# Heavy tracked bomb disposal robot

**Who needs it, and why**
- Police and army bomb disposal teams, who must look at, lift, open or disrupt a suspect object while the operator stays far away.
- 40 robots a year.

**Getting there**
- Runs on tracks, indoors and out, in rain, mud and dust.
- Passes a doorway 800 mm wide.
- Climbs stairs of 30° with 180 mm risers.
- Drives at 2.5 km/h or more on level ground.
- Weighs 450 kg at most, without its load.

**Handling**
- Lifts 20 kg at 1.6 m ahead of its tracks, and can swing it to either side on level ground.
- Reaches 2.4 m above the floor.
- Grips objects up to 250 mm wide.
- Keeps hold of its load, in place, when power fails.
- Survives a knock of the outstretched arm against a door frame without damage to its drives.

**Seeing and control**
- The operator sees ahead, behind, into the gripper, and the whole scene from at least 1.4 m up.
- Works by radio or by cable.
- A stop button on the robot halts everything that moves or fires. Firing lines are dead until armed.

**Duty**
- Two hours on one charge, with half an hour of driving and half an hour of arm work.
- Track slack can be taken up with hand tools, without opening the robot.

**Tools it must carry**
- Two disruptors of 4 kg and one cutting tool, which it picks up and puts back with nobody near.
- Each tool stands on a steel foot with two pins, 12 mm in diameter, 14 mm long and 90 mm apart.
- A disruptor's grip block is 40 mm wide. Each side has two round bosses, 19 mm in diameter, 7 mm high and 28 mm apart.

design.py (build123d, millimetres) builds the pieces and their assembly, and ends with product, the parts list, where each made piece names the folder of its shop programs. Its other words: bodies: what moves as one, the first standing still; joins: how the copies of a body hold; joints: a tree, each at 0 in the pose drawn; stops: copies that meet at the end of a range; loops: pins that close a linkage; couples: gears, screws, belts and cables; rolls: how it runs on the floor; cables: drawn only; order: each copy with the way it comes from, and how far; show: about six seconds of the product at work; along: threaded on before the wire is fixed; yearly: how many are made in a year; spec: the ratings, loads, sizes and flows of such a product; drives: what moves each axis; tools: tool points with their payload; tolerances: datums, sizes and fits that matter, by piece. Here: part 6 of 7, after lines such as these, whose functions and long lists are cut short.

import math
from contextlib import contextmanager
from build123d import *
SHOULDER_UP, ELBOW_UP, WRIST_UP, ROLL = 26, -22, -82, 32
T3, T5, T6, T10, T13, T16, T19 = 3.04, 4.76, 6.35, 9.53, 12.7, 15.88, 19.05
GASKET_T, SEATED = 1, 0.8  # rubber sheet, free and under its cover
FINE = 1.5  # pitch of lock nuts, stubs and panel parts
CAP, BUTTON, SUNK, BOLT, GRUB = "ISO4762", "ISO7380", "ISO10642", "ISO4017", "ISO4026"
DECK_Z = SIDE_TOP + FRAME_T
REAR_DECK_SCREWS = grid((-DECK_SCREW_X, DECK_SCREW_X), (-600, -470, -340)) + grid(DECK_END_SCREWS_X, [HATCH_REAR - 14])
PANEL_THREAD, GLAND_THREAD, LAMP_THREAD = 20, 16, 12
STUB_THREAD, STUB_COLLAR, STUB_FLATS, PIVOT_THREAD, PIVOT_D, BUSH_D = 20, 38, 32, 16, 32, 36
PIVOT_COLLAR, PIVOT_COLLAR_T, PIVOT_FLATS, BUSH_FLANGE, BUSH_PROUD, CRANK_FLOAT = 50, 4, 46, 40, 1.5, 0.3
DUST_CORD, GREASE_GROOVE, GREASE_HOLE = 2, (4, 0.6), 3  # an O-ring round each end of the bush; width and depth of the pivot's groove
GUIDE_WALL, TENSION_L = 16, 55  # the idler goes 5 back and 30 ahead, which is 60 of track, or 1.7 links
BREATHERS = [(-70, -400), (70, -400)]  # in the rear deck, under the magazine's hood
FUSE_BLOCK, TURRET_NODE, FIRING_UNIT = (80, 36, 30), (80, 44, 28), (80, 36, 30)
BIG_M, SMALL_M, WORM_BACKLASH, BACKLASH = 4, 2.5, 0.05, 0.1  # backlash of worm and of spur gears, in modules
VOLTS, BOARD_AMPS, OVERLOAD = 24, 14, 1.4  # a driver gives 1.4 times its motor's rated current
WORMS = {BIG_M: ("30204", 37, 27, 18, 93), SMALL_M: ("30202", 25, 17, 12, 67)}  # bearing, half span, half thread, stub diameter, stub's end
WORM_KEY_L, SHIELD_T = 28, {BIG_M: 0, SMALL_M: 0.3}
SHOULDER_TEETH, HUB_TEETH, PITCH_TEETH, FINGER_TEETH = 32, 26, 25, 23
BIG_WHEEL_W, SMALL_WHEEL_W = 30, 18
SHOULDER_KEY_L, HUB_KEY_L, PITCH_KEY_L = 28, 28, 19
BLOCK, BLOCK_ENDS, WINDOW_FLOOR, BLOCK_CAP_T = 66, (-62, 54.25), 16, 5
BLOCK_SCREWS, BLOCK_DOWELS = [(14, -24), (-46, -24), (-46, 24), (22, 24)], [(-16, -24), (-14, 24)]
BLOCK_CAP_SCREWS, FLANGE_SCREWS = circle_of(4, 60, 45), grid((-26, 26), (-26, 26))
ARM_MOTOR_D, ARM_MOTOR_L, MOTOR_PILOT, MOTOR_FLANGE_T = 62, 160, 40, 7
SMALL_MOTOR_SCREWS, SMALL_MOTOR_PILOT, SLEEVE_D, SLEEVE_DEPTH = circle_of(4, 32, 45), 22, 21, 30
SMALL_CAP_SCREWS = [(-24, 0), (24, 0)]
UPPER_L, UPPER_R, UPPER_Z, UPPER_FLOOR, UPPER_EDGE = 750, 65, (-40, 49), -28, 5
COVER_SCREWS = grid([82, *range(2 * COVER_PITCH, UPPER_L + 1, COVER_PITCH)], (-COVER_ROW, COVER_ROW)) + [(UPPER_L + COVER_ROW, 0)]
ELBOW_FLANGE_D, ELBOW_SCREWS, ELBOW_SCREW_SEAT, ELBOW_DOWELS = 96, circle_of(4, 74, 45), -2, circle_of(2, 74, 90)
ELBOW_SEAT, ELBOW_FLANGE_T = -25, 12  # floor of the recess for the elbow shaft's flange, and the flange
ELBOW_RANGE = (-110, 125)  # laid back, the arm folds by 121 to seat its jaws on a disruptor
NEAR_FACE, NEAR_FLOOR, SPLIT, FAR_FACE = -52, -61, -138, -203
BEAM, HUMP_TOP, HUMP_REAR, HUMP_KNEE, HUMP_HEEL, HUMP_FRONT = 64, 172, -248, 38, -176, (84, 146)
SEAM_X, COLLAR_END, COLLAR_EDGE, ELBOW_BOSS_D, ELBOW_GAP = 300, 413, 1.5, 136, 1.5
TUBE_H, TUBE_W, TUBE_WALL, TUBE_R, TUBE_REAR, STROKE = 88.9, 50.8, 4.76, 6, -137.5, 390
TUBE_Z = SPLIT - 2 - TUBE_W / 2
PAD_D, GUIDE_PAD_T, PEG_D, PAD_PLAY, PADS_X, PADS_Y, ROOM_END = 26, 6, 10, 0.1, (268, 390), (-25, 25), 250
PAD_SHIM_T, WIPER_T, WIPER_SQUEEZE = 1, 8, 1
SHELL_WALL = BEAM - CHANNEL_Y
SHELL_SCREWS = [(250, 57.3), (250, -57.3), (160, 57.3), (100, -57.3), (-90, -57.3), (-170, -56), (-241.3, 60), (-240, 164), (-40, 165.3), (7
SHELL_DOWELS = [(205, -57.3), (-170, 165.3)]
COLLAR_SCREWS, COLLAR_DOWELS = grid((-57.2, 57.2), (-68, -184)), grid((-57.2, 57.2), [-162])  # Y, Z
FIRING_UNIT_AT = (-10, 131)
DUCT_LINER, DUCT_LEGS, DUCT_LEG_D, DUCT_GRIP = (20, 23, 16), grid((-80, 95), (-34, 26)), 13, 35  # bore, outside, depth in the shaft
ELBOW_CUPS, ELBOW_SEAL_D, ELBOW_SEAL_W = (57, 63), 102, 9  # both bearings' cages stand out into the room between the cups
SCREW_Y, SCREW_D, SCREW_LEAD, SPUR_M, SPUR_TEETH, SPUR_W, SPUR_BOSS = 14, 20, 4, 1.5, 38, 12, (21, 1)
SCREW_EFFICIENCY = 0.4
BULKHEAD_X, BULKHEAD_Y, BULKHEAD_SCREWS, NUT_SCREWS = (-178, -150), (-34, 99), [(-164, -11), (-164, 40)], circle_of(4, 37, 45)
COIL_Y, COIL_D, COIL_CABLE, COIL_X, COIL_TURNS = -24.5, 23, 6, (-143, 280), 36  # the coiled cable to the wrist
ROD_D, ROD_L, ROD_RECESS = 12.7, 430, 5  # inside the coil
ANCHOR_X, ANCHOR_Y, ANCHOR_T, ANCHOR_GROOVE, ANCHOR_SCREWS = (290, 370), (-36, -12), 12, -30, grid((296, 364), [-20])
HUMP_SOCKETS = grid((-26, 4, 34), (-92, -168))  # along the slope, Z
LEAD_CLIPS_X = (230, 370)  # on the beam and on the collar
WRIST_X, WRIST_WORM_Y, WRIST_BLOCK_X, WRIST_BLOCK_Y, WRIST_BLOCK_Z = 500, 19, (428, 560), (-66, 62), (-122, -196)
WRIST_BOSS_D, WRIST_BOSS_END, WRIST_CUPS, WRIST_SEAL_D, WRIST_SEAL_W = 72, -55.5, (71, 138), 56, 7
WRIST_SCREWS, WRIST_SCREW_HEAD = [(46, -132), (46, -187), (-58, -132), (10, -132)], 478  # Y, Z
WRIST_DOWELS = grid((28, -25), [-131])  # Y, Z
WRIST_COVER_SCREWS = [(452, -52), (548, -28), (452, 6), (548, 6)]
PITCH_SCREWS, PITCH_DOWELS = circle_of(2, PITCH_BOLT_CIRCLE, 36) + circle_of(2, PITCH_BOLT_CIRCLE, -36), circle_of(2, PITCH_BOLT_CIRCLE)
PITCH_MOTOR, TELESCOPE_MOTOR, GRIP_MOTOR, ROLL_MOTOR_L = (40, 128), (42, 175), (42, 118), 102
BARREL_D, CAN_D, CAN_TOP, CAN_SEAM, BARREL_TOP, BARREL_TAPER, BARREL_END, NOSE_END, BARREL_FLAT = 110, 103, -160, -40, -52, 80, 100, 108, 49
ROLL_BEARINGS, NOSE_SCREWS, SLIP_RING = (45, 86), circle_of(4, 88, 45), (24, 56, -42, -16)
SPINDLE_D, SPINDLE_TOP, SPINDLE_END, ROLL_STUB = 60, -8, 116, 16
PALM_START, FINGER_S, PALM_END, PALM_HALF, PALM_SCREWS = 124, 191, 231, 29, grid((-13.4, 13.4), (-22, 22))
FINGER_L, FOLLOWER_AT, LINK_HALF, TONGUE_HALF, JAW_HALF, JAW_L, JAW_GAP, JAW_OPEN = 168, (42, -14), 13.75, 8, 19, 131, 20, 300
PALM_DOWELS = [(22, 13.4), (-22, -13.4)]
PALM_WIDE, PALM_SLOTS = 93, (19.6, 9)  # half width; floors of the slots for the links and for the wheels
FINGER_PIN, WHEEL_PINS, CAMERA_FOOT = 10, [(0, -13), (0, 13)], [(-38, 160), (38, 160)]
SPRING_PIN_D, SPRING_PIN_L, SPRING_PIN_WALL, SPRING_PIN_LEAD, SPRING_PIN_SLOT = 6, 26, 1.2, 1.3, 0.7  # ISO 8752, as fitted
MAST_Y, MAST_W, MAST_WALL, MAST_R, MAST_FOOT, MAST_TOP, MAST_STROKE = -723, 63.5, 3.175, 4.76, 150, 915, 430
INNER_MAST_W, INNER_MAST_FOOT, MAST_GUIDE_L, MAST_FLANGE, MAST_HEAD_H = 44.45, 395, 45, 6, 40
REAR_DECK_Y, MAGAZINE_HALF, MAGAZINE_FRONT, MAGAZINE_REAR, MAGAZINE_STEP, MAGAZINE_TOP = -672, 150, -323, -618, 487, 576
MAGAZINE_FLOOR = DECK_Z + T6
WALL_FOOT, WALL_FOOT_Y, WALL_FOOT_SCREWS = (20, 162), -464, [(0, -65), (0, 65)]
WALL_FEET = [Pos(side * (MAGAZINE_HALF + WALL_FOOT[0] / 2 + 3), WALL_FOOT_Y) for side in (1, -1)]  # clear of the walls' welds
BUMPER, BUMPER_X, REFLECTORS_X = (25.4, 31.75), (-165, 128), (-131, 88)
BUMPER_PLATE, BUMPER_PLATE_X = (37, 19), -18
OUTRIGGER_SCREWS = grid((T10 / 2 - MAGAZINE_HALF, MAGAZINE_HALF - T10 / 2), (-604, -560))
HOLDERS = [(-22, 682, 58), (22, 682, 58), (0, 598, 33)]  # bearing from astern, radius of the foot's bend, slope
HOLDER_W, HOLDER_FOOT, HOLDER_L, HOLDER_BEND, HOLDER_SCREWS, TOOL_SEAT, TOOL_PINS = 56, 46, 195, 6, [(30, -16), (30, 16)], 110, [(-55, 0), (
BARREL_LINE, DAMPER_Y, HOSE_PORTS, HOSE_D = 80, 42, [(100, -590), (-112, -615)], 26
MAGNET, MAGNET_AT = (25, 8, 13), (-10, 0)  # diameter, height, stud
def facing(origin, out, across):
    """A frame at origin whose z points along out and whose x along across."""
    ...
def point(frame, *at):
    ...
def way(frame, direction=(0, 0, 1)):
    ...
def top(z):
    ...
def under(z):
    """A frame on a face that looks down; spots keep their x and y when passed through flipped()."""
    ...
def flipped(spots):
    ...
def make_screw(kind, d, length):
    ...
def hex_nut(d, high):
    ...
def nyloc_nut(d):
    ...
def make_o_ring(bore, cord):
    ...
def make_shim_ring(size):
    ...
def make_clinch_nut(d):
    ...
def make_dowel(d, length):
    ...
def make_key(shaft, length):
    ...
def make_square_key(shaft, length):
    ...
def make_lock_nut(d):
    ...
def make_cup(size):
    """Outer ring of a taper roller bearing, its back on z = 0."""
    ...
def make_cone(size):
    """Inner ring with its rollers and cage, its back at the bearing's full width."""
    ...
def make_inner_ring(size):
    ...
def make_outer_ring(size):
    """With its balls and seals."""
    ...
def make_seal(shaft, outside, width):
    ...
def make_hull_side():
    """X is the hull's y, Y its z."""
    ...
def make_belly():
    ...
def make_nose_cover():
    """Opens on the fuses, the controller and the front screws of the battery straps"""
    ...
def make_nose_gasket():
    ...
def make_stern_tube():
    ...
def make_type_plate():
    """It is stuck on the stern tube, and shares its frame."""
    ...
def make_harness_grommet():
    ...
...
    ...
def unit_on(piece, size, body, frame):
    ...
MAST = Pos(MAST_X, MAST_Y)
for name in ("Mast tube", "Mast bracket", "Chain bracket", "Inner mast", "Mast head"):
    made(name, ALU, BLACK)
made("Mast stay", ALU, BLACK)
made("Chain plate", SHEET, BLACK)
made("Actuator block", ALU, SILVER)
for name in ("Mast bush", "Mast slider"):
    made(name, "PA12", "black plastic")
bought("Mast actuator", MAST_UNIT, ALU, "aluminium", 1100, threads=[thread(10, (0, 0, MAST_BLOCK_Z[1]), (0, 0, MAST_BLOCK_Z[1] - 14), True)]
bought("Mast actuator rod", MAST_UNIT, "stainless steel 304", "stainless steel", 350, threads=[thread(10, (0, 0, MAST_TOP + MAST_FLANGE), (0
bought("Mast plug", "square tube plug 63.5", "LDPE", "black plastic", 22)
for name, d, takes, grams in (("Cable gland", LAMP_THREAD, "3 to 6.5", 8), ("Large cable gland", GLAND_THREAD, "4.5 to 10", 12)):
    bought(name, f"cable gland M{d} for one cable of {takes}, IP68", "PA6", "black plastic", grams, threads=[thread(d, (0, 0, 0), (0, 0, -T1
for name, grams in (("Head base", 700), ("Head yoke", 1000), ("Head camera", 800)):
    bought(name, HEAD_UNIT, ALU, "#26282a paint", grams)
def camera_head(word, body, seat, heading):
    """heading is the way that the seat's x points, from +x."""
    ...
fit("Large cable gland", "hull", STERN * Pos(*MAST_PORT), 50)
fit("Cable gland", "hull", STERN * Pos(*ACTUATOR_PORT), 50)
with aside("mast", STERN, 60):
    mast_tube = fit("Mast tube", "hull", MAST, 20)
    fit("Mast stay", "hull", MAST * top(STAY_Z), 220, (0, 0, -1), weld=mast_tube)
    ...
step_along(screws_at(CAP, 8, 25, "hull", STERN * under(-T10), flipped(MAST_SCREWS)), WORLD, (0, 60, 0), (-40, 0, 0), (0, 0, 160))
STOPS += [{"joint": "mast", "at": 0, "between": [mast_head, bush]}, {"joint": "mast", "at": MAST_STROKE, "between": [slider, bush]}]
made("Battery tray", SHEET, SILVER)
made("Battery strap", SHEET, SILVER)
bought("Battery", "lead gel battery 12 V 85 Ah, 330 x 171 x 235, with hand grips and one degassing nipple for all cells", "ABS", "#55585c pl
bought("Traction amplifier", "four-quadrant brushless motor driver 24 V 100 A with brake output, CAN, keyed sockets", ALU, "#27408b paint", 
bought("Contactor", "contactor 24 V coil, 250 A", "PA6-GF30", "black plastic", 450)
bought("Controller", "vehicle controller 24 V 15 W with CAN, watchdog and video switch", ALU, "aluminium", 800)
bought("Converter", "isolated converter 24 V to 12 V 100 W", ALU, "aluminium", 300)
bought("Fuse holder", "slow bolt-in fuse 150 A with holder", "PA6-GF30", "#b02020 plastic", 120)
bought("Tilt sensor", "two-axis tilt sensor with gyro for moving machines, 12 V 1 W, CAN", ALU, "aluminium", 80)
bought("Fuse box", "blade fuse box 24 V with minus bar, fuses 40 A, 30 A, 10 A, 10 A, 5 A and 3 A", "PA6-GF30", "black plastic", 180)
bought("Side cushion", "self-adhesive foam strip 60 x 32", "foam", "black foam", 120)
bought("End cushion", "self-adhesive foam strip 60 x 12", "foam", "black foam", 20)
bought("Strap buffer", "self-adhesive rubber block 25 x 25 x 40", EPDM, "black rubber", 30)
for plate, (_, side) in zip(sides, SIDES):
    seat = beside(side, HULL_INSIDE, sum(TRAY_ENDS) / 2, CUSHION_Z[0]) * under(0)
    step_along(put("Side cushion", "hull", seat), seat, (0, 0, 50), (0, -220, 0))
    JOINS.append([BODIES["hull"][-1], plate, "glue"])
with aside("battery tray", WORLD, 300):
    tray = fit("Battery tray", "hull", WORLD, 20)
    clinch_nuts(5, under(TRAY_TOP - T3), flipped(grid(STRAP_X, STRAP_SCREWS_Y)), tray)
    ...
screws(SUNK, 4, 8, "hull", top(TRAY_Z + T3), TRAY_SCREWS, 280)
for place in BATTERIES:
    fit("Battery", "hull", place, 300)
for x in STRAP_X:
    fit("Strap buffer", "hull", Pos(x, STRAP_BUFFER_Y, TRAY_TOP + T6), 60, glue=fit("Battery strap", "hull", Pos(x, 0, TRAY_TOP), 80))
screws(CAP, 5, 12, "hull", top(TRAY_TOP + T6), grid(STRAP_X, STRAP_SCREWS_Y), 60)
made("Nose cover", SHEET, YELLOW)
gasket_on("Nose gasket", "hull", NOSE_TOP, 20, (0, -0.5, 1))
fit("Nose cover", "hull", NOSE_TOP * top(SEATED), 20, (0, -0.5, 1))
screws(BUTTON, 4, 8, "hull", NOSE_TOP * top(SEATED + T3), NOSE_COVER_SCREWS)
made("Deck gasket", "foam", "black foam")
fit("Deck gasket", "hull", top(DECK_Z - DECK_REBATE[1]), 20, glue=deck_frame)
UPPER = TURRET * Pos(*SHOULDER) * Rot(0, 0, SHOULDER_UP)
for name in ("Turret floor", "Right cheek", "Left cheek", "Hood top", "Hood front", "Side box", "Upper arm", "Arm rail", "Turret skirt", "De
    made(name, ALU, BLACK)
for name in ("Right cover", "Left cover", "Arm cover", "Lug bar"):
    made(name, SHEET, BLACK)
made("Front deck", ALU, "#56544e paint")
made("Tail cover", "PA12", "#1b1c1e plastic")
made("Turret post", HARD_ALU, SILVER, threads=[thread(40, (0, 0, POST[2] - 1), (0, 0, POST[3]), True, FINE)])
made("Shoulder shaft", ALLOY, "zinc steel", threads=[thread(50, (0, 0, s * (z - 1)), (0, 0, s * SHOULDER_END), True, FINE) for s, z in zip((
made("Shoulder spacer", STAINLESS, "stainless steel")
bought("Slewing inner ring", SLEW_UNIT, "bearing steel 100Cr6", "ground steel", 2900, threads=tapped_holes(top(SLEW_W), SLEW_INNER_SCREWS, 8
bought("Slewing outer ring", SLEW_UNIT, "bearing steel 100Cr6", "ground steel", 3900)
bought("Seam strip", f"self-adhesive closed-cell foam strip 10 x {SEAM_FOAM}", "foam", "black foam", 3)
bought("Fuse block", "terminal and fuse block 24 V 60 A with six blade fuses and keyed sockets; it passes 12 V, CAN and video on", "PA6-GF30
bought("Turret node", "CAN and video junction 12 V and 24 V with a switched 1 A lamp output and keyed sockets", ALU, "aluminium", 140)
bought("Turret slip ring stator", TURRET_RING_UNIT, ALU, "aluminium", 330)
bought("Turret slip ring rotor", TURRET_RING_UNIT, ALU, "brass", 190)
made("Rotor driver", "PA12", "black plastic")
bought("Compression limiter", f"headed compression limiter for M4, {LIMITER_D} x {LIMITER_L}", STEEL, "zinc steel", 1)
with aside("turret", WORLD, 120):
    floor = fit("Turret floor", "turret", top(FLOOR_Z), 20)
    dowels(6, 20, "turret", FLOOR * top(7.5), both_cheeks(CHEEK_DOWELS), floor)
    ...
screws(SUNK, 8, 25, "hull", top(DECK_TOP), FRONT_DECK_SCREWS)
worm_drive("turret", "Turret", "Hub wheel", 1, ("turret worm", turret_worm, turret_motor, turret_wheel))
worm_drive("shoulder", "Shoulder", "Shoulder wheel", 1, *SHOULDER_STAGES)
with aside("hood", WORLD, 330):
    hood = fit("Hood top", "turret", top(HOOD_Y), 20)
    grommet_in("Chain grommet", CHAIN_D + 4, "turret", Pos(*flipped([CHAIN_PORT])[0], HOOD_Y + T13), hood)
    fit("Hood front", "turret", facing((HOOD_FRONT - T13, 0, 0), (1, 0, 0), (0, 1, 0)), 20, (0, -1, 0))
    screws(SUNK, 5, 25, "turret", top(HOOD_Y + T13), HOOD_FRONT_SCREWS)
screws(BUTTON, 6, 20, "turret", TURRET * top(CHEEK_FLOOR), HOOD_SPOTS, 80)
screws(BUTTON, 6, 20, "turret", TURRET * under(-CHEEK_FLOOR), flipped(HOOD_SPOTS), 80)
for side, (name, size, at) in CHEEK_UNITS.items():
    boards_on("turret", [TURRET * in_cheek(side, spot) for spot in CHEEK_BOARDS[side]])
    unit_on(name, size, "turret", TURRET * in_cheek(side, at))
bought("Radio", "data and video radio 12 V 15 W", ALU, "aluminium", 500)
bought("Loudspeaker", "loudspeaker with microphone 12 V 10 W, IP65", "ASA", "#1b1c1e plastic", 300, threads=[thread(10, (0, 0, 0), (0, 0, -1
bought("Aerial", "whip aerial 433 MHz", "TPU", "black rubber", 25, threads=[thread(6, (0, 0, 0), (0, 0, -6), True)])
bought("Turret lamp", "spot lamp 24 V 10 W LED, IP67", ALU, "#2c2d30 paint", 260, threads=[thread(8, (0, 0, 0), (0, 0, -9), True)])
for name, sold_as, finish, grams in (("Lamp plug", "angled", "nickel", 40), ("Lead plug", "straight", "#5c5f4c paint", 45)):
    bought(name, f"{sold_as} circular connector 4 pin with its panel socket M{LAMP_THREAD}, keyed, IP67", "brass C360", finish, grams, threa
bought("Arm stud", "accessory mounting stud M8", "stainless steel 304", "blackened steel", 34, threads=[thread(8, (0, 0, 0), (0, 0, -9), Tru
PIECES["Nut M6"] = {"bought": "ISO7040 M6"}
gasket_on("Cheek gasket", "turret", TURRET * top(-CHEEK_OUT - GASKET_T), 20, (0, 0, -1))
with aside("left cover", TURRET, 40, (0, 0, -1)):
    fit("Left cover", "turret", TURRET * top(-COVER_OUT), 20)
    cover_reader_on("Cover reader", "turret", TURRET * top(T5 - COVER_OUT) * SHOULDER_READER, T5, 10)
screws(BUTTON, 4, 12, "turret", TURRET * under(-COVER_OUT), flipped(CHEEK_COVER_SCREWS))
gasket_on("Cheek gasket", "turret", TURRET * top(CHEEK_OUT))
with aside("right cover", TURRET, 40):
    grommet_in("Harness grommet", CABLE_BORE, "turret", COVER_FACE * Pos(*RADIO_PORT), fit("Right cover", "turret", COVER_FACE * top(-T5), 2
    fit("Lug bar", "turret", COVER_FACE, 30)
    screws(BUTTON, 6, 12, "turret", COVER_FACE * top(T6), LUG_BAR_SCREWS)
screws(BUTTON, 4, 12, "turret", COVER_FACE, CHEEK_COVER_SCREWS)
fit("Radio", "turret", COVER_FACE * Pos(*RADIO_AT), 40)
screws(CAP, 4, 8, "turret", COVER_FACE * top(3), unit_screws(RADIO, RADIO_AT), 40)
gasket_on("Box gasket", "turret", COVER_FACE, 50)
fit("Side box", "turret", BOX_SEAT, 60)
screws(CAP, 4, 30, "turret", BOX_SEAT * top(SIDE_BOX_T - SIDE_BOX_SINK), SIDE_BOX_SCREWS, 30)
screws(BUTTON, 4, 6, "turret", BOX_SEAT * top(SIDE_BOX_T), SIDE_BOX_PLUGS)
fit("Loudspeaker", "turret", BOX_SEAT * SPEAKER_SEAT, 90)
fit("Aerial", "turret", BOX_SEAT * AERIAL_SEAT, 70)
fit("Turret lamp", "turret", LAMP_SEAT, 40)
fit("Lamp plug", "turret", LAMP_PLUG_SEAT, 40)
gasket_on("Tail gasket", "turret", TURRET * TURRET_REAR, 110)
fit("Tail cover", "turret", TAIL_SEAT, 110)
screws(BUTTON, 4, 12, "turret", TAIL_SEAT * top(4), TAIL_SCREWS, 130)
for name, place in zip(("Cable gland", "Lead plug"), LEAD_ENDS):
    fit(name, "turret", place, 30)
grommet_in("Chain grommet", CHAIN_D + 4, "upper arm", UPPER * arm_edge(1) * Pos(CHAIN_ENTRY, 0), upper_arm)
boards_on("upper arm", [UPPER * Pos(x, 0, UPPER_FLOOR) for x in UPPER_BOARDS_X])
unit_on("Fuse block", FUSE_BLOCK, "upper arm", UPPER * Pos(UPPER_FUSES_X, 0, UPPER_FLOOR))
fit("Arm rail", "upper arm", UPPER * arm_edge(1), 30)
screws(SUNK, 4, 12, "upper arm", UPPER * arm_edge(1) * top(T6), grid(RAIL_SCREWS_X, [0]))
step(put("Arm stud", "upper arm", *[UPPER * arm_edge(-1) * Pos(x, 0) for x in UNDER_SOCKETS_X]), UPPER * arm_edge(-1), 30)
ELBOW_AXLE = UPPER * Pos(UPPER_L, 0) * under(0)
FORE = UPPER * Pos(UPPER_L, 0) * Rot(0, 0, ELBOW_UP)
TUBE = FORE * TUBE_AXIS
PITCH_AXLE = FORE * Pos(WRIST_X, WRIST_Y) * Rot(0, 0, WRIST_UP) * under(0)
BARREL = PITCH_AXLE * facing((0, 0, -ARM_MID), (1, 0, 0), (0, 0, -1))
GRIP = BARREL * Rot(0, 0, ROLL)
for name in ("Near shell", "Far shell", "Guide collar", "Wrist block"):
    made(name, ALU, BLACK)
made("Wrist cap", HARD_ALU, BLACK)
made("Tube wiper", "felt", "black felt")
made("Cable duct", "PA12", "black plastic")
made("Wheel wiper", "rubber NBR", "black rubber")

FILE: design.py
bought("Lead potting", "two-part polyurethane potting resin", "TPU", "black rubber", 0.2)
for name in ("Telescope tube", "Tube flange", "Wrist barrel", "Motor can", "Barrel nose", "Motor disc", "Palm"):
    made(name, ALU, "#6b6c6e anodised aluminium")
for name in ("Drive link", "Follower link", "Jaw", "Roll spindle", "Palm cap"):
    made(name, HARD_ALU, "#77787a anodised aluminium")
for name in ("Tube plug", "Screw bulkhead", "Cable rod"):
    made(name, ALU, SILVER)
made("Wrist cover", SHEET, BLACK)
for name in ("Guide pad", "Cable anchor"):
    made(name, ACETAL, "black plastic")
made("Spur gear", ALLOY, "blackened steel")
for name in ("Grip pad", "Tip pad"):
    made(name, "rubber NR", "black rubber")
made("Pitch spacer", STAINLESS, "stainless steel")
made("Elbow shaft", ALLOY, "blackened steel", threads=[thread(40, (0, 0, ELBOW[2] - 1), (0, 0, ELBOW[3]), True, FINE)])
made("Pitch shaft", ALLOY, "zinc steel", threads=[thread(25, (0, 0, PITCH_NUT - 1), (0, 0, PITCH_END), True, FINE)])
SCREW_UNIT, SLIP_RING_UNIT = f"lead screw Tr{SCREW_D}x{SCREW_LEAD} with bronze flange nut, machined end and stop collars", "through-bore slip ring 24 x 56, 12 ways 5 A"
bought("Lead screw", SCREW_UNIT, "steel C45", "steel", 1000, threads=[thread(12, (0, 0, SPUR_X - 9), (0, 0, SPUR_X + 0.5), True, FINE)])
bought("Lead nut", SCREW_UNIT, BRONZE, "bronze", 140)
PIECES["Screw nut"] = {"bought": "ISO4035 M12x1.5"}
bought("Slip ring stator", SLIP_RING_UNIT, ALU, "black plastic", 80)
bought("Slip ring rotor", SLIP_RING_UNIT, ALU, "brass", 40)
bought("Elbow seal", f"V-ring seal type A for a shaft of {ELBOW_SEAL_D}, {ELBOW_SEAL_W} wide as fitted", "rubber NBR", "black rubber", 8)
bought("Wrist seal", f"V-ring seal type A for a shaft of {WRIST_SEAL_D}, {WRIST_SEAL_W} wide as fitted", "rubber NBR", "black rubber", 4)
bought("Pad shim", f"peelable laminated shim {PEG_D + 0.5} x {PAD_D} x {PAD_SHIM_T}", "stainless steel 304", "stainless steel", 3.5)
bought("Firing unit", "firing unit 24 V with six fused channels, an arming relay and lines shorted until armed, CAN", ALU, "#b02020 paint", 130)
bought("Firing socket", "accessory socket 2 pin with metal cap, IP67", "brass C360", "nickel", 25, threads=[thread(LAMP_THREAD, (0, 0, 0), (0, 0, -SHELL_WALL), True, FINE)])
bought("Spring pin 6x26", "slotted spring pin ISO 8752 6 x 26, heavy duty, 26.04 kN", "spring steel", "oiled spring steel", 3.4)
bought("Gripper camera", "colour camera with lamp 12 V 6 W, IP67", ALU, "#9a9b9e anodised aluminium", 420)
SMALL_MOTOR_THREADS = tapped_holes(top(0), SMALL_MOTOR_SCREWS, 4, 10)
for axis, (d, _), grams in (("Telescope", TELESCOPE_MOTOR, 1100), ("Pitch", PITCH_MOTOR, 750), ("Grip", GRIP_MOTOR, 800)):
    gear_motor(axis, d, grams, threads=SMALL_MOTOR_THREADS)
gear_motor("Roll", ARM_MOTOR_D, 1300)


def pads_in(seats, wall, endwise=0):
    """Each pad is brought into the channel, then pressed through its shim into its wall."""
    for seat in seats:
        step_along(put("Pad shim", "forearm", FORE * seat), FORE * seat, (0, 0, 7), (endwise, 0, 0))
        name, = put("Guide pad", "forearm", FORE * seat)
        step_along([name], FORE * seat, (0, 0, 7.5), (endwise, 0, 0))
        JOINS.append([name, wall, "press"])


with aside("forearm", ELBOW_AXLE, 40):
    with aside("gear case", FORE, 20):
        near_shell = fit("Near shell", "forearm", FORE, 20)
        dowels(6, 16, "forearm", FORE * under(SPLIT - 6.5), flipped(SHELL_DOWELS), near_shell)
        pads_in(pad_seats(PADS_X[0])[4:], near_shell, 60)
        cups = (ELBOW_AXLE * under(ELBOW_CUPS[0]), ELBOW_AXLE * top(ELBOW_CUPS[1]))
        for seat in cups:
            taper_ring("Cup", "32008", "forearm", seat, 80, 1, near_shell)
        taper_ring("Cone", "32008", "upper arm", cups[1], 80, 1)
        elbow_worm, elbow_motor, elbow_wheel = cartridge("Elbow", "elbow worm", "forearm", near_shell, FORE * ELBOW_FOOT, NEAR_FACE - NEAR_FLOOR, "Hub wheel", "upper arm", ELBOW_AXLE * top(ELBOW_WHEEL_Z), BLOCK_SCREWS[:3])
        fit("Elbow seal", "forearm", FORE * top(UPPER_Z[0] - ELBOW_SEAL_W), 20, press=near_shell)
        with aside("elbow shaft", ELBOW_AXLE, 110, (0, 0, -1)):
            shaft = fit("Elbow shaft", "upper arm", ELBOW_AXLE, 20)
            dowels(8, 20, "upper arm", ELBOW_AXLE * under(-ELBOW_SEAT - 10), ELBOW_DOWELS, shaft)
            taper_ring("Cone", "32008", "upper arm", cups[0], 90, -1, shaft)
        keys(40, HUB_KEY_L, "upper arm", ELBOW_AXLE, ELBOW[1] - HUB_KEY_L / 2, shaft, (0, 180), 70)
        fit("Encoder ring", "upper arm", ELBOW_AXLE * top(ELBOW[1]), 40)
        lock_nut(40, "upper arm", ELBOW_AXLE * top(ELBOW[2]))
        reader_on("forearm", FORE * under(NEAR_FLOOR))
        fit("Cable duct", "forearm", FORE, 90, (0, 0, -1))
        screws(CAP, 4, 40, "forearm", FORE * under(NEAR_FLOOR - DUCT_GRIP), flipped(DUCT_LEGS), 50)
        unit_on("Firing unit", FIRING_UNIT, "forearm", FORE * Pos(*FIRING_UNIT_AT) * under(NEAR_FLOOR))
    with aside("slide", FORE, 80, (0, 0, -1)):
        far_shell = fit("Far shell", "forearm", FORE, 20)
        dowels(6, 16, "forearm", FORE * across(SEAM_X + 6.5), COLLAR_DOWELS, far_shell)
        pads_in(pad_seats(PADS_X[0])[:4], far_shell, 60)
        with aside("telescope", FORE, 90, last=(10, 0, 0)):
            tube = fit("Telescope tube", "telescope", TUBE, 20)
            flange = fit("Tube flange", "telescope", FORE * across(FLANGE_X), 20, weld=tube)
            dowels(6, 16, "telescope", FORE * across(WRIST_BLOCK_X[0] + 6.5), WRIST_DOWELS, flange)
            fit("Cable anchor", "telescope", TUBE * TUBE_NEAR * top(-TUBE_WALL), 520, (-1, 0, 0))
            screws(SUNK, 4, 16, "telescope", TUBE * TUBE_NEAR, ANCHOR_SCREWS)
            PITCH_WHEEL = PITCH_AXLE * top(-TUBE_Z)
            pitch_turning = in_mesh(FORE * PITCH_WORM, PITCH_WHEEL, PITCH_TEETH)
            pitch_motor = motor_in("Pitch", "telescope", "pitch worm", FORE * PITCH_WORM * top(FLANGE_X - WRIST_X), pitch_turning * top(FLANGE_X - WRIST_X), 620)
            screws(SUNK, 4, 20, "telescope", FORE * PITCH_WORM * top(WRIST_BLOCK_X[0] - WRIST_X), SMALL_MOTOR_SCREWS)
            with aside("guide collar", TUBE, 580, (0, 0, -1)):
                collar = fit("Guide collar", "forearm", FORE, 20)
                pads_in(pad_seats(PADS_X[1]), collar, 60)
                fit("Tube wiper", "forearm", TUBE * top(COLLAR_END - 1 - WIPER_T), 20, glue=collar)
            fit("Tube plug", "telescope", TUBE, 40, (0, 0, -1))
            for face, spots in plug_faces():
                screws(SUNK, 5, 12, "telescope", TUBE * face, spots)
            SCREW = TUBE * Pos(SCREW_Y, 0)
            lead_screw, lead_nut = put("Lead screw", "lead screw", SCREW) + put("Lead nut", "telescope", SCREW)
            step([lead_screw, lead_nut], SCREW, 450, (0, 0, -1))
            screws(SUNK, 4, 10, "telescope", SCREW * under(NUT_X[0]), NUT_SCREWS, 70)
            cups = (SCREW * under(SCREW_CUPS[0]), SCREW * top(SCREW_CUPS[1]))
            taper_ring("Cone", "30202", "lead screw", cups[1], 70, -1, lead_screw)
            with aside("bulkhead", TUBE, 540, (0, 0, -1)):
                bulkhead = fit("Screw bulkhead", "forearm", TUBE, 20)
                for seat in cups:
                    taper_ring("Cup", "30202", "forearm", seat, 30, 1, bulkhead)
                fit("Cable rod", "forearm", TUBE * Pos(COIL_Y, 0, BULKHEAD_X[1] - ROD_RECESS), 20)
                screws(SUNK, 6, 35, "forearm", TUBE * Pos(COIL_Y, 0) * under(BULKHEAD_X[0]), [(0, 0)])
                PINION = TUBE * Pos(MOTOR_Y, 0) * Rot(0, 0, 180 / SPUR_TEETH)
                telescope_motor = motor_in("Telescope", "forearm", "telescope pinion", TUBE * Pos(MOTOR_Y, 0) * under(TELESCOPE_MOTOR_X), PINION * under(TELESCOPE_MOTOR_X), 60)
                screws(SUNK, 4, 16, "forearm", TUBE * Pos(MOTOR_Y, 0) * under(BULKHEAD_X[0]), SMALL_MOTOR_SCREWS)
            taper_ring("Cone", "30202", "lead screw", cups[0], 50, 1)
            keys(14, 10, "lead screw", SCREW, SPUR_X + 6.3, lead_screw)
            gear = fit("Spur gear", "lead screw", SCREW * top(SPUR_X), 40, (0, 0, -1))
            pinion = fit("Spur gear", "telescope pinion", PINION * top(SPUR_X - 0.5), 40, (0, 0, -1), glue=telescope_motor[1])  # the key drives it; retaining compound keeps it on
            fit("Screw nut", "lead screw", SCREW * under(SPUR_X), 20)
        screws(SUNK, 6, 16, "forearm", FORE * under(FAR_FACE), flipped(BULKHEAD_SCREWS))
    screws(CAP, 5, 30, "forearm", FORE * under(SPLIT - 20), flipped(SHELL_SCREWS), 50)
    screws(CAP, 6, 40, "forearm", FORE * across(COLLAR_END - 85), COLLAR_SCREWS, 110)
screws(CAP, 10, 35, "upper arm", UPPER * Pos(UPPER_L, 0, ELBOW_SCREW_SEAT), ELBOW_SCREWS, 60)
gasket_on("Arm gasket", "upper arm", UPPER * top(UPPER_Z[1]), 110)
fit("Arm cover", "upper arm", UPPER * top(UPPER_Z[1] + SEATED), 110)
screws(SUNK, 5, 14, "upper arm", UPPER * top(UPPER_Z[1] + SEATED + T5), COVER_SCREWS)
PIECES["Countersunk screw M5x14"]["finish"] = "stainless steel"
step(put("Firing socket", "forearm", *[FORE * HUMP_SLOPE * Pos(*spot) for spot in HUMP_SOCKETS]), FORE * HUMP_SLOPE, 80)
bought("Lead clip", "self-adhesive saddle clip for a lead of 4", NYLON, "white plastic", 0.8)

for x, wall in zip(LEAD_CLIPS_X, (near_shell, collar)):
    fit("Lead clip", "forearm", FORE * facing((x, BEAM, HUMP_SOCKETS[2][1]), (0, 1, 0), (1, 0, 0)), 20, glue=wall)
hinge("elbow", "upper arm", "forearm", FORE, [angle - ELBOW_UP for angle in ELBOW_RANGE])
worm_drive("elbow", "Elbow", "Hub wheel", -1, ("elbow worm", elbow_worm, elbow_motor, elbow_wheel))
slide("telescope", "forearm", "telescope", TUBE, (0, STROKE))
STOPS.extend({"joint": "telescope", "at": at, "between": [lead_nut, lead_screw]} for at in (0, STROKE))
hinge("lead screw", "forearm", "lead screw", SCREW)
hinge("telescope pinion", "forearm", "telescope pinion", PINION)
COUPLES += [{"follows": "lead screw", "drive": "telescope", "ratio": -360 / SCREW_LEAD, "between": [lead_screw, lead_nut], "unit": True},
            {"follows": "telescope pinion", "drive": "lead screw", "ratio": -1, "between": [pinion, gear]}]
PUSH = motor_torque("Telescope") * 2000 * math.pi / SCREW_LEAD * SCREW_EFFICIENCY
drive("telescope", telescope_motor, PUSH, OVERLOAD * PUSH, motor_speed("Telescope") / 360 * SCREW_LEAD)

OPEN, SHUT = (math.degrees(math.asin((gap - JAW_GAP) / 2 / FINGER_L)) for gap in (JAW_OPEN, 0))
with aside("wrist block", FORE, 60, (1, 0, 0)):
    wrist_block = fit("Wrist block", "telescope", FORE, 20)
    cups = (PITCH_AXLE * under(WRIST_CUPS[0]), PITCH_AXLE * top(WRIST_CUPS[1]))
    for seat in cups:
        taper_ring("Cup", "32005", "telescope", seat, 80, 1, wrist_block)
    fit("Wrist seal", "telescope", PITCH_AXLE * under(WRIST_SEAL_W - 1 - WRIST_BOSS_END), 30, press=wrist_block)
    with aside("wrist", PITCH_AXLE, 170, (0, 0, -1)):
        barrel = fit("Wrist barrel", "wrist", BARREL, 20)
        with aside("spindle", BARREL, 200):
            spindle = fit("Roll spindle", "gripper", GRIP, 20)
            for s, come in zip(ROLL_BEARINGS, (-1, 1)):
                inner, _ = ball_bearing("6812", "gripper", "wrist", GRIP * top(s), 150, come)
                JOINS.append([inner, spindle, "press"])
            stator, rotor = put("Slip ring stator", "wrist", BARREL * top(SLIP_RING[2])) + put("Slip ring rotor", "gripper", GRIP * top(SLIP_RING[2]))
            step([stator, rotor], BARREL, 80, (0, 0, -1))
            JOINS.extend([[stator, barrel, "glue"], [rotor, spindle, "glue"]])  # retaining compound
            keys(ROLL_STUB, 20, "gripper", GRIP, ROLL_KEY_S, spindle)
        with aside("barrel nose", BARREL, 40):
            seal(60, 72, 7, "wrist", BARREL * under(NOSE_END - 0.5), fit("Barrel nose", "wrist", BARREL, 20), come=-1)
        screws(SUNK, 4, 14, "wrist", BARREL * top(NOSE_END), NOSE_SCREWS)
        roll_motor = motor_in("Roll", "wrist", "gripper", BARREL * top(BARREL_TOP), GRIP * top(BARREL_TOP))
        screws(CAP, 5, 16, "wrist", BARREL * under(BARREL_TOP - MOTOR_FLANGE_T), FLANGE_SCREWS, 110)
        fit("Motor can", "wrist", BARREL, 130, (0, 0, -1))
        for side in CAN_SCREWS:
            screws(BUTTON, 4, 8, "wrist", BARREL * side, [(0, 0)])
        FINGERS = [GRIP * Rot(0, 0, turn) * facing((FINGER_X, 0, FINGER_S), (0, -1, 0), (1, 0, 0)) for turn in (0, 180)]
        grip_turning = in_mesh(GRIP * top(FINGER_S), FINGERS[0], FINGER_TEETH)
        dowels(4, 20, "gripper", GRIP * top(SPINDLE_END + 14), PALM_DOWELS, spindle)
        with aside("grip motor", GRIP, 140):
            fit("Motor disc", "gripper", GRIP * top(SPINDLE_END), 20)
            grip_motor = motor_in("Grip", "gripper", "grip worm", GRIP * top(SPINDLE_END) * Rot(0, 0, 45), grip_turning * top(SPINDLE_END - FINGER_S), 60)
            screws(SUNK, 4, 16, "gripper", GRIP * top(PALM_START) * Rot(0, 0, 45), SMALL_MOTOR_SCREWS)
        potting, = put("Lead potting", "gripper", GRIP)
        BENCH[-1].append({"put": [potting], "in_place": "poured"})
        JOINS.append([potting, spindle, "glue"])
        palm = fit("Palm", "gripper", GRIP, 50)
        for side in (1, -1):
            fit("Wheel wiper", "gripper", GRIP * palm_flank(side) * top(PALM_SLOTS[0]), 90, glue=palm)
        screws(CAP, 5, 50, "gripper", GRIP * top(PALM_END - 75), PALM_SCREWS, 90)
        grip_worm = worm_in(SMALL_M, "gripper", "grip worm", grip_turning, 100)
        fit("Palm cap", "gripper", GRIP * top(PALM_END) * Rot(0, 0, 90), 20)
        screws(SUNK, 5, 12, "gripper", GRIP * top(PALM_END + BLOCK_CAP_T) * Rot(0, 0, 90), SMALL_CAP_SCREWS)
        FINGER_WHEELS, GRIP_PADS = [], []
        for word, finger, turn in zip(("first", "second"), FINGERS, (0, 180)):
            link, jaw, follower, knuckle = f"{word} finger", f"{word} jaw", f"{word} follower", finger * Pos(0, FINGER_L)
            with aside(link, finger, 130, (1, 0, 0)):
                lever = fit("Drive link", link, finger, 20)
                FINGER_WHEELS.append(fit("Finger wheel", link, finger * Rot(0, 0, turn), 70, (0, -1, 0) if turn == 0 else (0, 1, 0)))
                for spot in WHEEL_PINS:
                    fit("Spring pin 6x26", link, finger * Pos(*spot, -SPRING_PIN_L / 2), SPRING_PIN_L + 20, press=[lever, FINGER_WHEELS[-1]])
                tip = fit("Jaw", jaw, knuckle, 60, (0, 1, 0))
                GRIP_PADS += [fit(piece, jaw, knuckle * JAW_SEAT, 20, glue=tip) for piece in ("Grip pad", "Tip pad")]
                dowels(8, 26, link, knuckle * top(13), [(0, 0)], lever)
                dowels(8, 26, follower, knuckle * top(13), [FOLLOWER_AT], fit("Follower link", follower, finger * Pos(*FOLLOWER_AT), 50, (1, 0, 0)))
            dowels(FINGER_PIN, 55, "gripper", finger * top(27.5), [(0, 0)], palm)
            dowels(8, 55, "gripper", finger * top(27.5), [FOLLOWER_AT], palm)
            hinge("jaws" if turn == 0 else link, "gripper", link, finger * under(0), (round(SHUT, 1), round(OPEN, 1)) if turn == 0 else None)
            hinge(jaw, link, jaw, knuckle)
            hinge(follower, "gripper", follower, finger * Pos(*FOLLOWER_AT))
            LOOPS.append({"between": [follower, jaw], "at": point(knuckle, *FOLLOWER_AT, 0), "axis": way(knuckle)})
        fit("Gripper camera", "gripper", GRIP * PALM_FACE, 40)
        screws(CAP, 4, 12, "gripper", GRIP * PALM_FACE * top(5), CAMERA_FOOT, 70)
        shaft = fit("Pitch shaft", "wrist", PITCH_AXLE, 30)
        dowels(6, 16, "wrist", PITCH_AXLE * top(PITCH_FLANGE[1] - 0.5), PITCH_DOWELS, shaft, 110)
        screws(SUNK, 6, 20, "wrist", PITCH_AXLE * top(PITCH_FLANGE[1]), PITCH_SCREWS, 140)
        taper_ring("Cone", "32005", "wrist", cups[0], 130, -1, shaft)
    taper_ring("Cone", "32005", "wrist", cups[1], 80, 1)
    fit("Pitch spacer", "wrist", PITCH_AXLE * top(PITCH_CONES[1]), 60)
    # The worm's inner bearing goes in before the wheel; the worm is then screwed in through the wheel's teeth, against a sleeve behind that cone
    inner_end, outer_end = (worm_bearing(SMALL_M, pitch_turning, end) for end in (-1, 1))
    taper_ring("Cup", "30202", "telescope", inner_end, 120, 1)
    inner_cone = taper_ring("Cone", "30202", "pitch worm", inner_end, 120, 1)
    shield_on("pitch worm", inner_end, 120, 1)
    pitch_wheel = wheel_in("Pitch wheel", "wrist", PITCH_WHEEL, PITCH_WHEEL, 60)
    with aside("pitch worm", pitch_turning, 130, lead=round(worm_lead(SMALL_M), 4), at=point(pitch_turning)):
        pitch_worm = fit("Small worm", "pitch worm", pitch_turning, 20)
        shield_on("pitch worm", outer_end, 60, -1)
        taper_ring("Cone", "30202", "pitch worm", outer_end, 70, -1, pitch_worm)
    JOINS.append([inner_cone, pitch_worm, "press"])
    keys(WORMS[SMALL_M][3], WORM_KEY_L, "pitch worm", pitch_turning, worm_key(SMALL_M), pitch_worm, endwise=-50)
    worm_closed(SMALL_M, "telescope", "pitch worm", pitch_turning)
    keys(25, PITCH_KEY_L, "wrist", PITCH_AXLE, PITCH_HUB[1] - PITCH_KEY_L / 2, shaft, (0, 180), 60)
    fit("Pitch encoder ring", "wrist", PITCH_AXLE * top(PITCH_HUB[1]), 40)
    lock_nut(25, "wrist", PITCH_AXLE * top(PITCH_NUT))
screws(CAP, 6, 60, "telescope", FORE * across(WRIST_SCREW_HEAD), WRIST_SCREWS, 100)
fit("Wrist cap", "telescope", FORE * PITCH_WORM * top(WRIST_BLOCK_X[1] - WRIST_X), 40)
screws(SUNK, 5, 12, "telescope", FORE * PITCH_WORM * top(WRIST_BLOCK_X[1] - WRIST_X + BLOCK_CAP_T), SMALL_CAP_SCREWS)
gasket_on("Wrist gasket", "telescope", FORE * top(WRIST_BLOCK_Z[1] - GASKET_T), 20, (0, 0, -1))
with aside("wrist cover", FORE, 40, (0, 0, -1)):
    fit("Wrist cover", "telescope", FORE * top(WRIST_BLOCK_Z[1] - SEATED - T3), 20)
    cover_reader_on("Wrist reader", "telescope", FORE * top(WRIST_BLOCK_Z[1] - SEATED) * PITCH_READER, T3, 8)
screws(BUTTON, 4, 10, "telescope", FORE * under(WRIST_BLOCK_Z[1] - SEATED - T3), flipped(WRIST_COVER_SCREWS))
hinge("wrist pitch", "telescope", "wrist", FORE * Pos(WRIST_X, WRIST_Y), (-95 - WRIST_UP, 120 - WRIST_UP))
worm_drive("wrist pitch", "Pitch", "Pitch wheel", 1, ("pitch worm", pitch_worm, pitch_motor, pitch_wheel))
hinge("wrist roll", "wrist", "gripper", BARREL)
drive("wrist roll", roll_motor, motor_torque("Roll"), OVERLOAD * motor_torque("Roll"), motor_speed("Roll"))
# The drive's torque is that of both fingers: 600 N on each jaw asks 202 N m
worm_drive("jaws", "Grip", "Finger wheel", -1, ("grip worm", grip_worm, grip_motor, FINGER_WHEELS[0]))
COUPLES.append({"follows": "second finger", "drive": "grip worm", "ratio": -1 / FINGER_TEETH, "between": [FINGER_WHEELS[1], grip_worm]})

camera_head("mast", "mast", MAST * top(MAST_TOP + MAST_FLANGE + MAST_HEAD_H) * Rot(0, 0, 90), 90)
camera_head("elbow", "forearm", FORE * ELBOW_HEAD, 0)

# Magazine: MIG welded, then painted
for name in ("Rear deck", "Magazine wall", "Foot strip", "Magazine hood", "Outrigger", "Steep holder", "Flat holder"):
    made(name, SHEET, BLACK)
made("Bumper", ALU, BLACK)
bought("Reflector", "self-adhesive reflector 22, red", "acrylic", "#c0161c plastic", 2)
bought("Tool magnet", f"neodymium pot magnet {MAGNET[0]} x {MAGNET[1]} with M6 stud, 160 N", "steel", "nickel", 28, threads=[thread(6, (0, 0, 0), (0, 0, -MAGNET[2]), True)])
bought("Bumper plate", "self-adhesive number plate 37 x 19, anodised foil", ALU, "white paint", 1)
bought("Breather", "breather M20 with flame arrester and hose barb, IP67", "PA6", "black plastic", 12, threads=[thread(PANEL_THREAD, (0, 0, 0), (0, 0, -T10 - 1), True, FINE)])
DISRUPTOR = "disruptor accessory on its recoil mount"
bought("Disruptor cradle", DISRUPTOR, STEEL, "#232426 paint", 1300)
bought("Disruptor barrel", DISRUPTOR, "stainless steel 304", "stainless steel", 2700)
bought("Muzzle cap", "muzzle cap with pull loop", "TPU", "#3a9ad8 plastic", 25)
bought("Cutter tool", "gripper-worked shears", "stainless steel 420", "stainless steel", 2400)
with aside("magazine", WORLD, 700, (0, 0, 1)):
    deck = fit("Rear deck", "hull", top(DECK_Z), 20)
    walls = [fit("Magazine wall", "hull", plate_beside(side, MAGAZINE_HALF - T10, T10), 30, (0, 1, 0), weld=deck) for _, side in SIDES]
    fit("Magazine hood", "hull", WORLD, 230, weld=[deck, *walls])
    bumper = fit("Bumper", "hull", facing((0, REAR_DECK_Y + 4 + BUMPER[0] / 2, MAGAZINE_FLOOR + BUMPER[1] / 2), (1, 0, 0), (0, 1, 0)), 40, (0, 1, 0), weld=deck)
    for x in REFLECTORS_X:
        fit("Reflector", "hull", facing((x, REAR_DECK_Y + 4, MAGAZINE_FLOOR + BUMPER[1] / 2), (0, -1, 0), (1, 0, 0)), 20, glue=bumper)
    fit("Bumper plate", "hull", facing((BUMPER_PLATE_X, REAR_DECK_Y + 4, MAGAZINE_FLOOR + BUMPER[1] / 2), (0, -1, 0), (1, 0, 0)), 20, glue=bumper)
    step_along(put("Breather", "hull", *[Pos(*spot, MAGAZINE_FLOOR) for spot in BREATHERS]), WORLD, (0, 0, 60), (0, -320, 0))
    for wall, (_, side) in zip(walls, SIDES):
        fit("Reflector", "hull", beside(side, MAGAZINE_HALF, MAGAZINE_FRONT - 18, MAGAZINE_FLOOR + 26), 60, glue=wall)
grommet_in("Hose grommet", HOSE_D + 4, "hull", Pos(*HOSE_PORTS[0], MAGAZINE_FLOOR), deck)
screws(BUTTON, 8, 16, "hull", top(MAGAZINE_FLOOR), REAR_DECK_SCREWS, 40)
for foot in WALL_FEET:
    fit("Foot strip", "hull", foot * top(MAGAZINE_FLOOR), 20)
    screws(BUTTON, 5, 12, "hull", foot * top(MAGAZINE_FLOOR + T6), WALL_FOOT_SCREWS)
step_along(put("Outrigger", "hull", top(MAGAZINE_STEP)), WORLD, (0, 0, 130), (0, 40, 0), (-700, 0, 0))
screws(SUNK, 5, 20, "hull", top(MAGAZINE_STEP + T10), OUTRIGGER_SCREWS, 100)
for bearing, radius, slope in HOLDERS:
    foot = top(MAGAZINE_STEP + T10) * holder_frame(bearing, radius)
    seat = foot * tool_seat(slope)
    with aside(f"holder at {bearing}", foot, 100):
        fit("Steep holder" if bearing else "Flat holder", "hull", foot, 20)
        magnet = fit("Tool magnet", "hull", seat * Pos(*MAGNET_AT), 20)
        fit("Nut M6", "hull", seat * Pos(*MAGNET_AT) * under(-T5), 15)
    screws(BUTTON, 6, 14, "hull", foot * top(T5), HOLDER_SCREWS, 40)
    tool = put("Disruptor cradle", "hull", seat) + put("Disruptor barrel", "hull", seat) if bearing else put("Cutter tool", "hull", seat)
    step(tool, seat, 30)
    JOINS.append([tool[0], magnet, "magnet"])
    if bearing < 0:
        fit("Muzzle cap", "hull", seat, 30, (1, 0, 0), press=tool[1])


if __name__ == "__main__":
    assembly = Compound(children=[
        *copies(make_belly(), "Belly"),  # Belly
        *copies(make_hull_side(), "Hull side"),  # Hull side
        *copies(make_side_stop(), "Side stop"),  # Side stop
        *copies(make_stern_tube(), "Stern tube"),  # Stern tube
        *copies(make_stern_panel(), "Stern panel"),  # Stern panel
        *copies(make_deck_frame(), "Deck frame"),  # Deck frame
        *copies(make_screw(BUTTON, 8, 10), "Button screw M8x10"),  # Button screw M8x10
        *copies(make_harness_grommet(), "Harness grommet"),  # Harness grommet
        *copies(make_type_plate(), "Type plate"),  # Type plate
        *copies(make_drive_housing(), "Drive housing"),  # Drive housing
        *copies(make_cup("32008"), "Cup 32008"),  # Cup 32008
        *copies(make_cone("32008"), "Cone 32008"),  # Cone 32008
        *copies(make_seal(50, 68, 8), "Seal 50x68x8"),  # Seal 50x68x8
        *copies(make_sprocket_shaft(), "Sprocket shaft"),  # Sprocket shaft
        *copies(make_lock_nut(40), "Lock nut M40"),  # Lock nut M40
        *copies(make_key(25, 40), "Key 8x7x40"),  # Key 8x7x40
        *copies(make_track_motor(), "Track motor"),  # Track motor
        *copies(make_track_motor_output(), "Track motor output"),  # Track motor output
        *copies(make_screw(CAP, 8, 25), "Cap screw M8x25"),  # Cap screw M8x25
        *copies(make_screw(BUTTON, 8, 25), "Button screw M8x25"),  # Button screw M8x25
        *copies(make_sprocket_hub(), "Sprocket hub"),  # Sprocket hub
        *copies(make_sprocket_ring(), "Sprocket ring"),  # Sprocket ring
        *copies(make_sprocket_drum(), "Sprocket drum"),  # Sprocket drum
        *copies(make_dowel(8, 80), "Dowel 8x80"),  # Dowel 8x80
        *copies(make_screw(BOLT, 10, 120), "Bolt M10x120"),  # Bolt M10x120
        *copies(make_ring_washer(), "Ring washer"),  # Ring washer
        *copies(nyloc_nut(10), "Ring nut"),  # Ring nut
        *copies(make_screw(CAP, 5, 30), "Cap screw M5x30"),  # Cap screw M5x30
        *copies(make_screw(GRUB, 8, 12), "Set screw M8x12"),  # Set screw M8x12
        *copies(make_wheel_carrier(), "Wheel carrier"),  # Wheel carrier
        *copies(make_screw(BUTTON, 10, 30), "Button screw M10x30"),  # Button screw M10x30
        *copies(make_fixed_stub(), "Fixed stub"),  # Fixed stub
        *copies(make_road_wheel(), "Road wheel"),  # Road wheel
        *copies(make_tolerance_ring("6204"), "Tolerance ring 6204"),  # Tolerance ring 6204
        *copies(make_inner_ring("6204"), "Inner ring 6204"),  # Inner ring 6204
        *copies(make_outer_ring("6204"), "Outer ring 6204"),  # Outer ring 6204
        *copies(make_wheel_circlip(), "Wheel circlip"),  # Wheel circlip
        *copies(make_wheel_cap(), "Wheel cap"),  # Wheel cap
        *copies(make_o_ring(76, 2), "O-ring 76x2"),  # O-ring 76x2
        *copies(make_stop_pin(), "Stop pin"),  # Stop pin
        *copies(make_spring_anchor(), "Spring anchor"),  # Spring anchor
        *copies(make_crank_pivot(), "Crank pivot"),  # Crank pivot
        *copies(hex_nut(PIVOT_THREAD, 8), "Pivot nut"),  # Pivot nut
        *copies(make_bell_crank(), "Bell crank"),  # Bell crank
        *copies(make_left_bell_crank(), "Left bell crank"),  # Left bell crank
        *copies(make_crank_bush(), "Crank bush"),  # Crank bush
        *copies(make_grease_nipple(), "Grease nipple"),  # Grease nipple
        *copies(make_o_ring(BUSH_FLANGE, DUST_CORD), "O-ring 40x2"),  # O-ring 40x2

        *copies(make_o_ring(BUSH_D, DUST_CORD), "O-ring 36x2"),  # O-ring 36x2
        *copies(make_wheel_stub(), "Wheel stub"),  # Wheel stub
        *copies(make_pivot_cap(), "Pivot cap"),  # Pivot cap
        *copies(make_screw(SUNK, 8, 16), "Countersunk screw M8x16"),  # Countersunk screw M8x16
        *copies(make_gas_spring_tube(), "Gas spring tube"),  # Gas spring tube
        *copies(make_gas_spring_rod(), "Gas spring rod"),  # Gas spring rod
        *copies(make_eye_screw(), "Eye screw"),  # Eye screw
        *copies(make_idler_slider(), "Idler slider"),  # Idler slider
        *copies(make_idler_guide(), "Idler guide"),  # Idler guide
        *copies(make_screw(GRUB, 8, TENSION_L), "Set screw M8x55"),  # Set screw M8x55
        *copies(make_tension_nut(), "Tension nut"),  # Tension nut
        *copies(make_screw(CAP, 6, 25), "Cap screw M6x25"),  # Cap screw M6x25
        *copies(make_roller_stub(), "Roller stub"),  # Roller stub
        *copies(make_stub_nut(), "Stub nut"),  # Stub nut
        *copies(make_return_roller(), "Return roller"),  # Return roller
        *copies(make_tolerance_ring("6002"), "Tolerance ring 6002"),  # Tolerance ring 6002
        *copies(make_inner_ring("6002"), "Inner ring 6002"),  # Inner ring 6002
        *copies(make_outer_ring("6002"), "Outer ring 6002"),  # Outer ring 6002
        *copies(make_roller_circlip(), "Roller circlip"),  # Roller circlip
        *copies(make_roller_cap(), "Roller cap"),  # Roller cap
        *copies(make_o_ring(34, 2), "O-ring 34x2"),  # O-ring 34x2
        *copies(make_link_belt(), "Link belt"),  # Link belt
        *copies(make_track_pad(), "Track pad"),  # Track pad
        *copies(make_charging_socket(), "Charging socket"),  # Charging socket
        *copies(make_capped_socket(), "Capped socket"),  # Capped socket
        *copies(make_small_socket(), "Small socket"),  # Small socket
        *copies(make_ready_lamp(), "Ready lamp"),  # Ready lamp
        *copies(make_stop_button(), "Stop button"),  # Stop button
        *copies(make_rear_camera(), "Rear camera"),  # Rear camera
        *copies(make_isolator(), "Isolator"),  # Isolator
        *copies(make_isolator_knob(), "Isolator knob"),  # Isolator knob
        *copies(make_drum_bar(), "Drum bar"),  # Drum bar
        *copies(make_screw(CAP, 6, 20), "Cap screw M6x20"),  # Cap screw M6x20
        *copies(make_camera_gasket(), "Camera gasket"),  # Camera gasket
        *copies(make_front_camera(), "Front camera"),  # Front camera
        *copies(make_screw(CAP, 4, 10), "Cap screw M4x10"),  # Cap screw M4x10
        *copies(make_cable_gland(), "Cable gland"),  # Cable gland
        *copies(make_large_cable_gland(), "Large cable gland"),  # Large cable gland
        *copies(make_mast_tube(), "Mast tube"),  # Mast tube
        *copies(make_mast_stay(), "Mast stay"),  # Mast stay
        *copies(make_mast_bracket(), "Mast bracket"),  # Mast bracket
        *copies(make_chain_bracket(), "Chain bracket"),  # Chain bracket
        *copies(make_inner_mast(), "Inner mast"),  # Inner mast
        *copies(make_mast_head(), "Mast head"),  # Mast head
        *copies(make_mast_bush(), "Mast bush"),  # Mast bush
        *copies(make_mast_slider(), "Mast slider"),  # Mast slider
        *copies(make_mast_actuator(), "Mast actuator"),  # Mast actuator
        *copies(make_mast_actuator_rod(), "Mast actuator rod"),  # Mast actuator rod
        *copies(make_actuator_block(), "Actuator block"),  # Actuator block
        *copies(make_screw(BUTTON, 5, 12), "Button screw M5x12"),  # Button screw M5x12
        *copies(make_chain_plate(), "Chain plate"),  # Chain plate
        *copies(make_screw(BUTTON, 4, 6), "Button screw M4x6"),  # Button screw M4x6
        *copies(make_grommet(), "Grommet"),  # Grommet
        *copies(make_mast_plug(), "Mast plug"),  # Mast plug
        *copies(make_side_cushion(), "Side cushion"),  # Side cushion
        *copies(make_battery_tray(), "Battery tray"),  # Battery tray
        *copies(make_clinch_nut(5), "Clinch nut M5"),  # Clinch nut M5
        *copies(make_clinch_nut(4), "Clinch nut M4"),  # Clinch nut M4
        *copies(make_end_cushion(), "End cushion"),  # End cushion
        *copies(make_traction_amplifier(), "Traction amplifier"),  # Traction amplifier
        *copies(make_screw(CAP, 4, 8), "Cap screw M4x8"),  # Cap screw M4x8
        *copies(make_contactor(), "Contactor"),  # Contactor
        *copies(make_controller(), "Controller"),  # Controller
        *copies(make_converter(), "Converter"),  # Converter
        *copies(make_fuse_box(), "Fuse box"),  # Fuse box
        *copies(make_fuse_holder(), "Fuse holder"),  # Fuse holder
        *copies(make_tilt_sensor(), "Tilt sensor"),  # Tilt sensor
        *copies(make_screw(SUNK, 4, 8), "Countersunk screw M4x8"),  # Countersunk screw M4x8
        *copies(make_battery(), "Battery"),  # Battery
        *copies(make_battery_strap(), "Battery strap"),  # Battery strap
        *copies(make_strap_buffer(), "Strap buffer"),  # Strap buffer
        *copies(make_screw(CAP, 5, 12), "Cap screw M5x12"),  # Cap screw M5x12
        *copies(make_nose_gasket(), "Nose gasket"),  # Nose gasket
        *copies(make_nose_cover(), "Nose cover"),  # Nose cover
        *copies(make_screw(BUTTON, 4, 8), "Button screw M4x8"),  # Button screw M4x8
        *copies(make_deck_gasket(), "Deck gasket"),  # Deck gasket
        *copies(make_turret_floor(), "Turret floor"),  # Turret floor
        *copies(make_dowel(6, 20), "Dowel 6x20"),  # Dowel 6x20
        *copies(make_worm_block(), "Worm block"),  # Worm block
        *copies(make_dowel(6, 16), "Dowel 6x16"),  # Dowel 6x16
        *copies(make_cup("30204"), "Cup 30204"),  # Cup 30204
        *copies(make_large_worm(), "Large worm"),  # Large worm
        *copies(make_cone("30204"), "Cone 30204"),  # Cone 30204
        *copies(make_key(18, 28), "Key 6x6x28"),  # Key 6x6x28
        *copies(make_shim_ring("30204"), "Shim ring 30204"),  # Shim ring 30204
        *copies(make_block_cap(), "Block cap"),  # Block cap
        *copies(make_screw(SUNK, 5, 12), "Countersunk screw M5x12"),  # Countersunk screw M5x12
        *copies(make_turret_motor(), "Turret motor"),  # Turret motor
        *copies(make_turret_motor_shaft(), "Turret motor shaft"),  # Turret motor shaft
        *copies(make_screw(CAP, 5, 14), "Cap screw M5x14"),  # Cap screw M5x14
        *copies(make_hub_wheel(), "Hub wheel"),  # Hub wheel
        *copies(make_slip_hub(40, BIG_WHEEL_W), "Slip hub 40"),  # Slip hub 40
        *copies(make_screw(SUNK, 8, 20), "Countersunk screw M8x20"),  # Countersunk screw M8x20
        *copies(make_slewing_outer_ring(), "Slewing outer ring"),  # Slewing outer ring
        *copies(make_slewing_inner_ring(), "Slewing inner ring"),  # Slewing inner ring
        *copies(make_screw(CAP, 8, 30), "Cap screw M8x30"),  # Cap screw M8x30
        *copies(make_turret_post(), "Turret post"),  # Turret post
        *copies(make_square_key(40, 28), "Square key 12x8x28"),  # Square key 12x8x28
        *copies(make_encoder_ring(), "Encoder ring"),  # Encoder ring
        *copies(make_encoder_reader(), "Encoder reader"),  # Encoder reader
        *copies(make_upper_arm(), "Upper arm"),  # Upper arm
        *copies(make_shoulder_shaft(), "Shoulder shaft"),  # Shoulder shaft
        *copies(make_key(50, 80), "Key 14x9x80"),  # Key 14x9x80
        *copies(make_shoulder_spacer(), "Shoulder spacer"),  # Shoulder spacer
        *copies(make_right_cheek(), "Right cheek"),  # Right cheek
        *copies(make_seal(60, 72, 7), "Seal 60x72x7"),  # Seal 60x72x7
        *copies(make_cup("32010"), "Cup 32010"),  # Cup 32010
        *copies(make_cone("32010"), "Cone 32010"),  # Cone 32010
        *copies(make_right_worm_block(), "Right worm block"),  # Right worm block
        *copies(make_shoulder_motor(), "Shoulder motor"),  # Shoulder motor
        *copies(make_shoulder_motor_shaft(), "Shoulder motor shaft"),  # Shoulder motor shaft
        *copies(make_shoulder_wheel(), "Shoulder wheel"),  # Shoulder wheel
        *copies(make_slip_hub(50, BIG_WHEEL_W), "Slip hub 50"),  # Slip hub 50
        *copies(make_square_key(50, 28), "Square key 14x9x28"),  # Square key 14x9x28
        *copies(make_lock_nut(50), "Lock nut M50"),  # Lock nut M50
        *copies(make_left_cheek(), "Left cheek"),  # Left cheek
        *copies(make_shoulder_encoder_ring(), "Shoulder encoder ring"),  # Shoulder encoder ring
        *copies(make_screw(SUNK, 8, 25), "Countersunk screw M8x25"),  # Countersunk screw M8x25
        *copies(make_turret_skirt(), "Turret skirt"),  # Turret skirt
        *copies(make_screw(GRUB, 4, 6), "Set screw M4x6"),  # Set screw M4x6
        *copies(make_front_deck(), "Front deck"),  # Front deck
        *copies(make_seam_strip(), "Seam strip"),  # Seam strip
        *copies(make_deck_block(), "Deck block"),  # Deck block
        *copies(make_screw(SUNK, 5, 20), "Countersunk screw M5x20"),  # Countersunk screw M5x20
        *copies(make_screw(CAP, 8, 35), "Cap screw M8x35"),  # Cap screw M8x35
        *copies(make_turret_slip_ring_stator(), "Turret slip ring stator"),  # Turret slip ring stator
        *copies(make_turret_slip_ring_rotor(), "Turret slip ring rotor"),  # Turret slip ring rotor
        *copies(make_rotor_driver(), "Rotor driver"),  # Rotor driver
        *copies(make_compression_limiter(), "Compression limiter"),  # Compression limiter
        *copies(make_hood_top(), "Hood top"),  # Hood top
        *copies(make_chain_grommet(), "Chain grommet"),  # Chain grommet
        *copies(make_hood_front(), "Hood front"),  # Hood front
        *copies(make_screw(SUNK, 5, 25), "Countersunk screw M5x25"),  # Countersunk screw M5x25
        *copies(make_screw(BUTTON, 6, 20), "Button screw M6x20"),  # Button screw M6x20
        *copies(make_board_spacer(), "Board spacer"),  # Board spacer
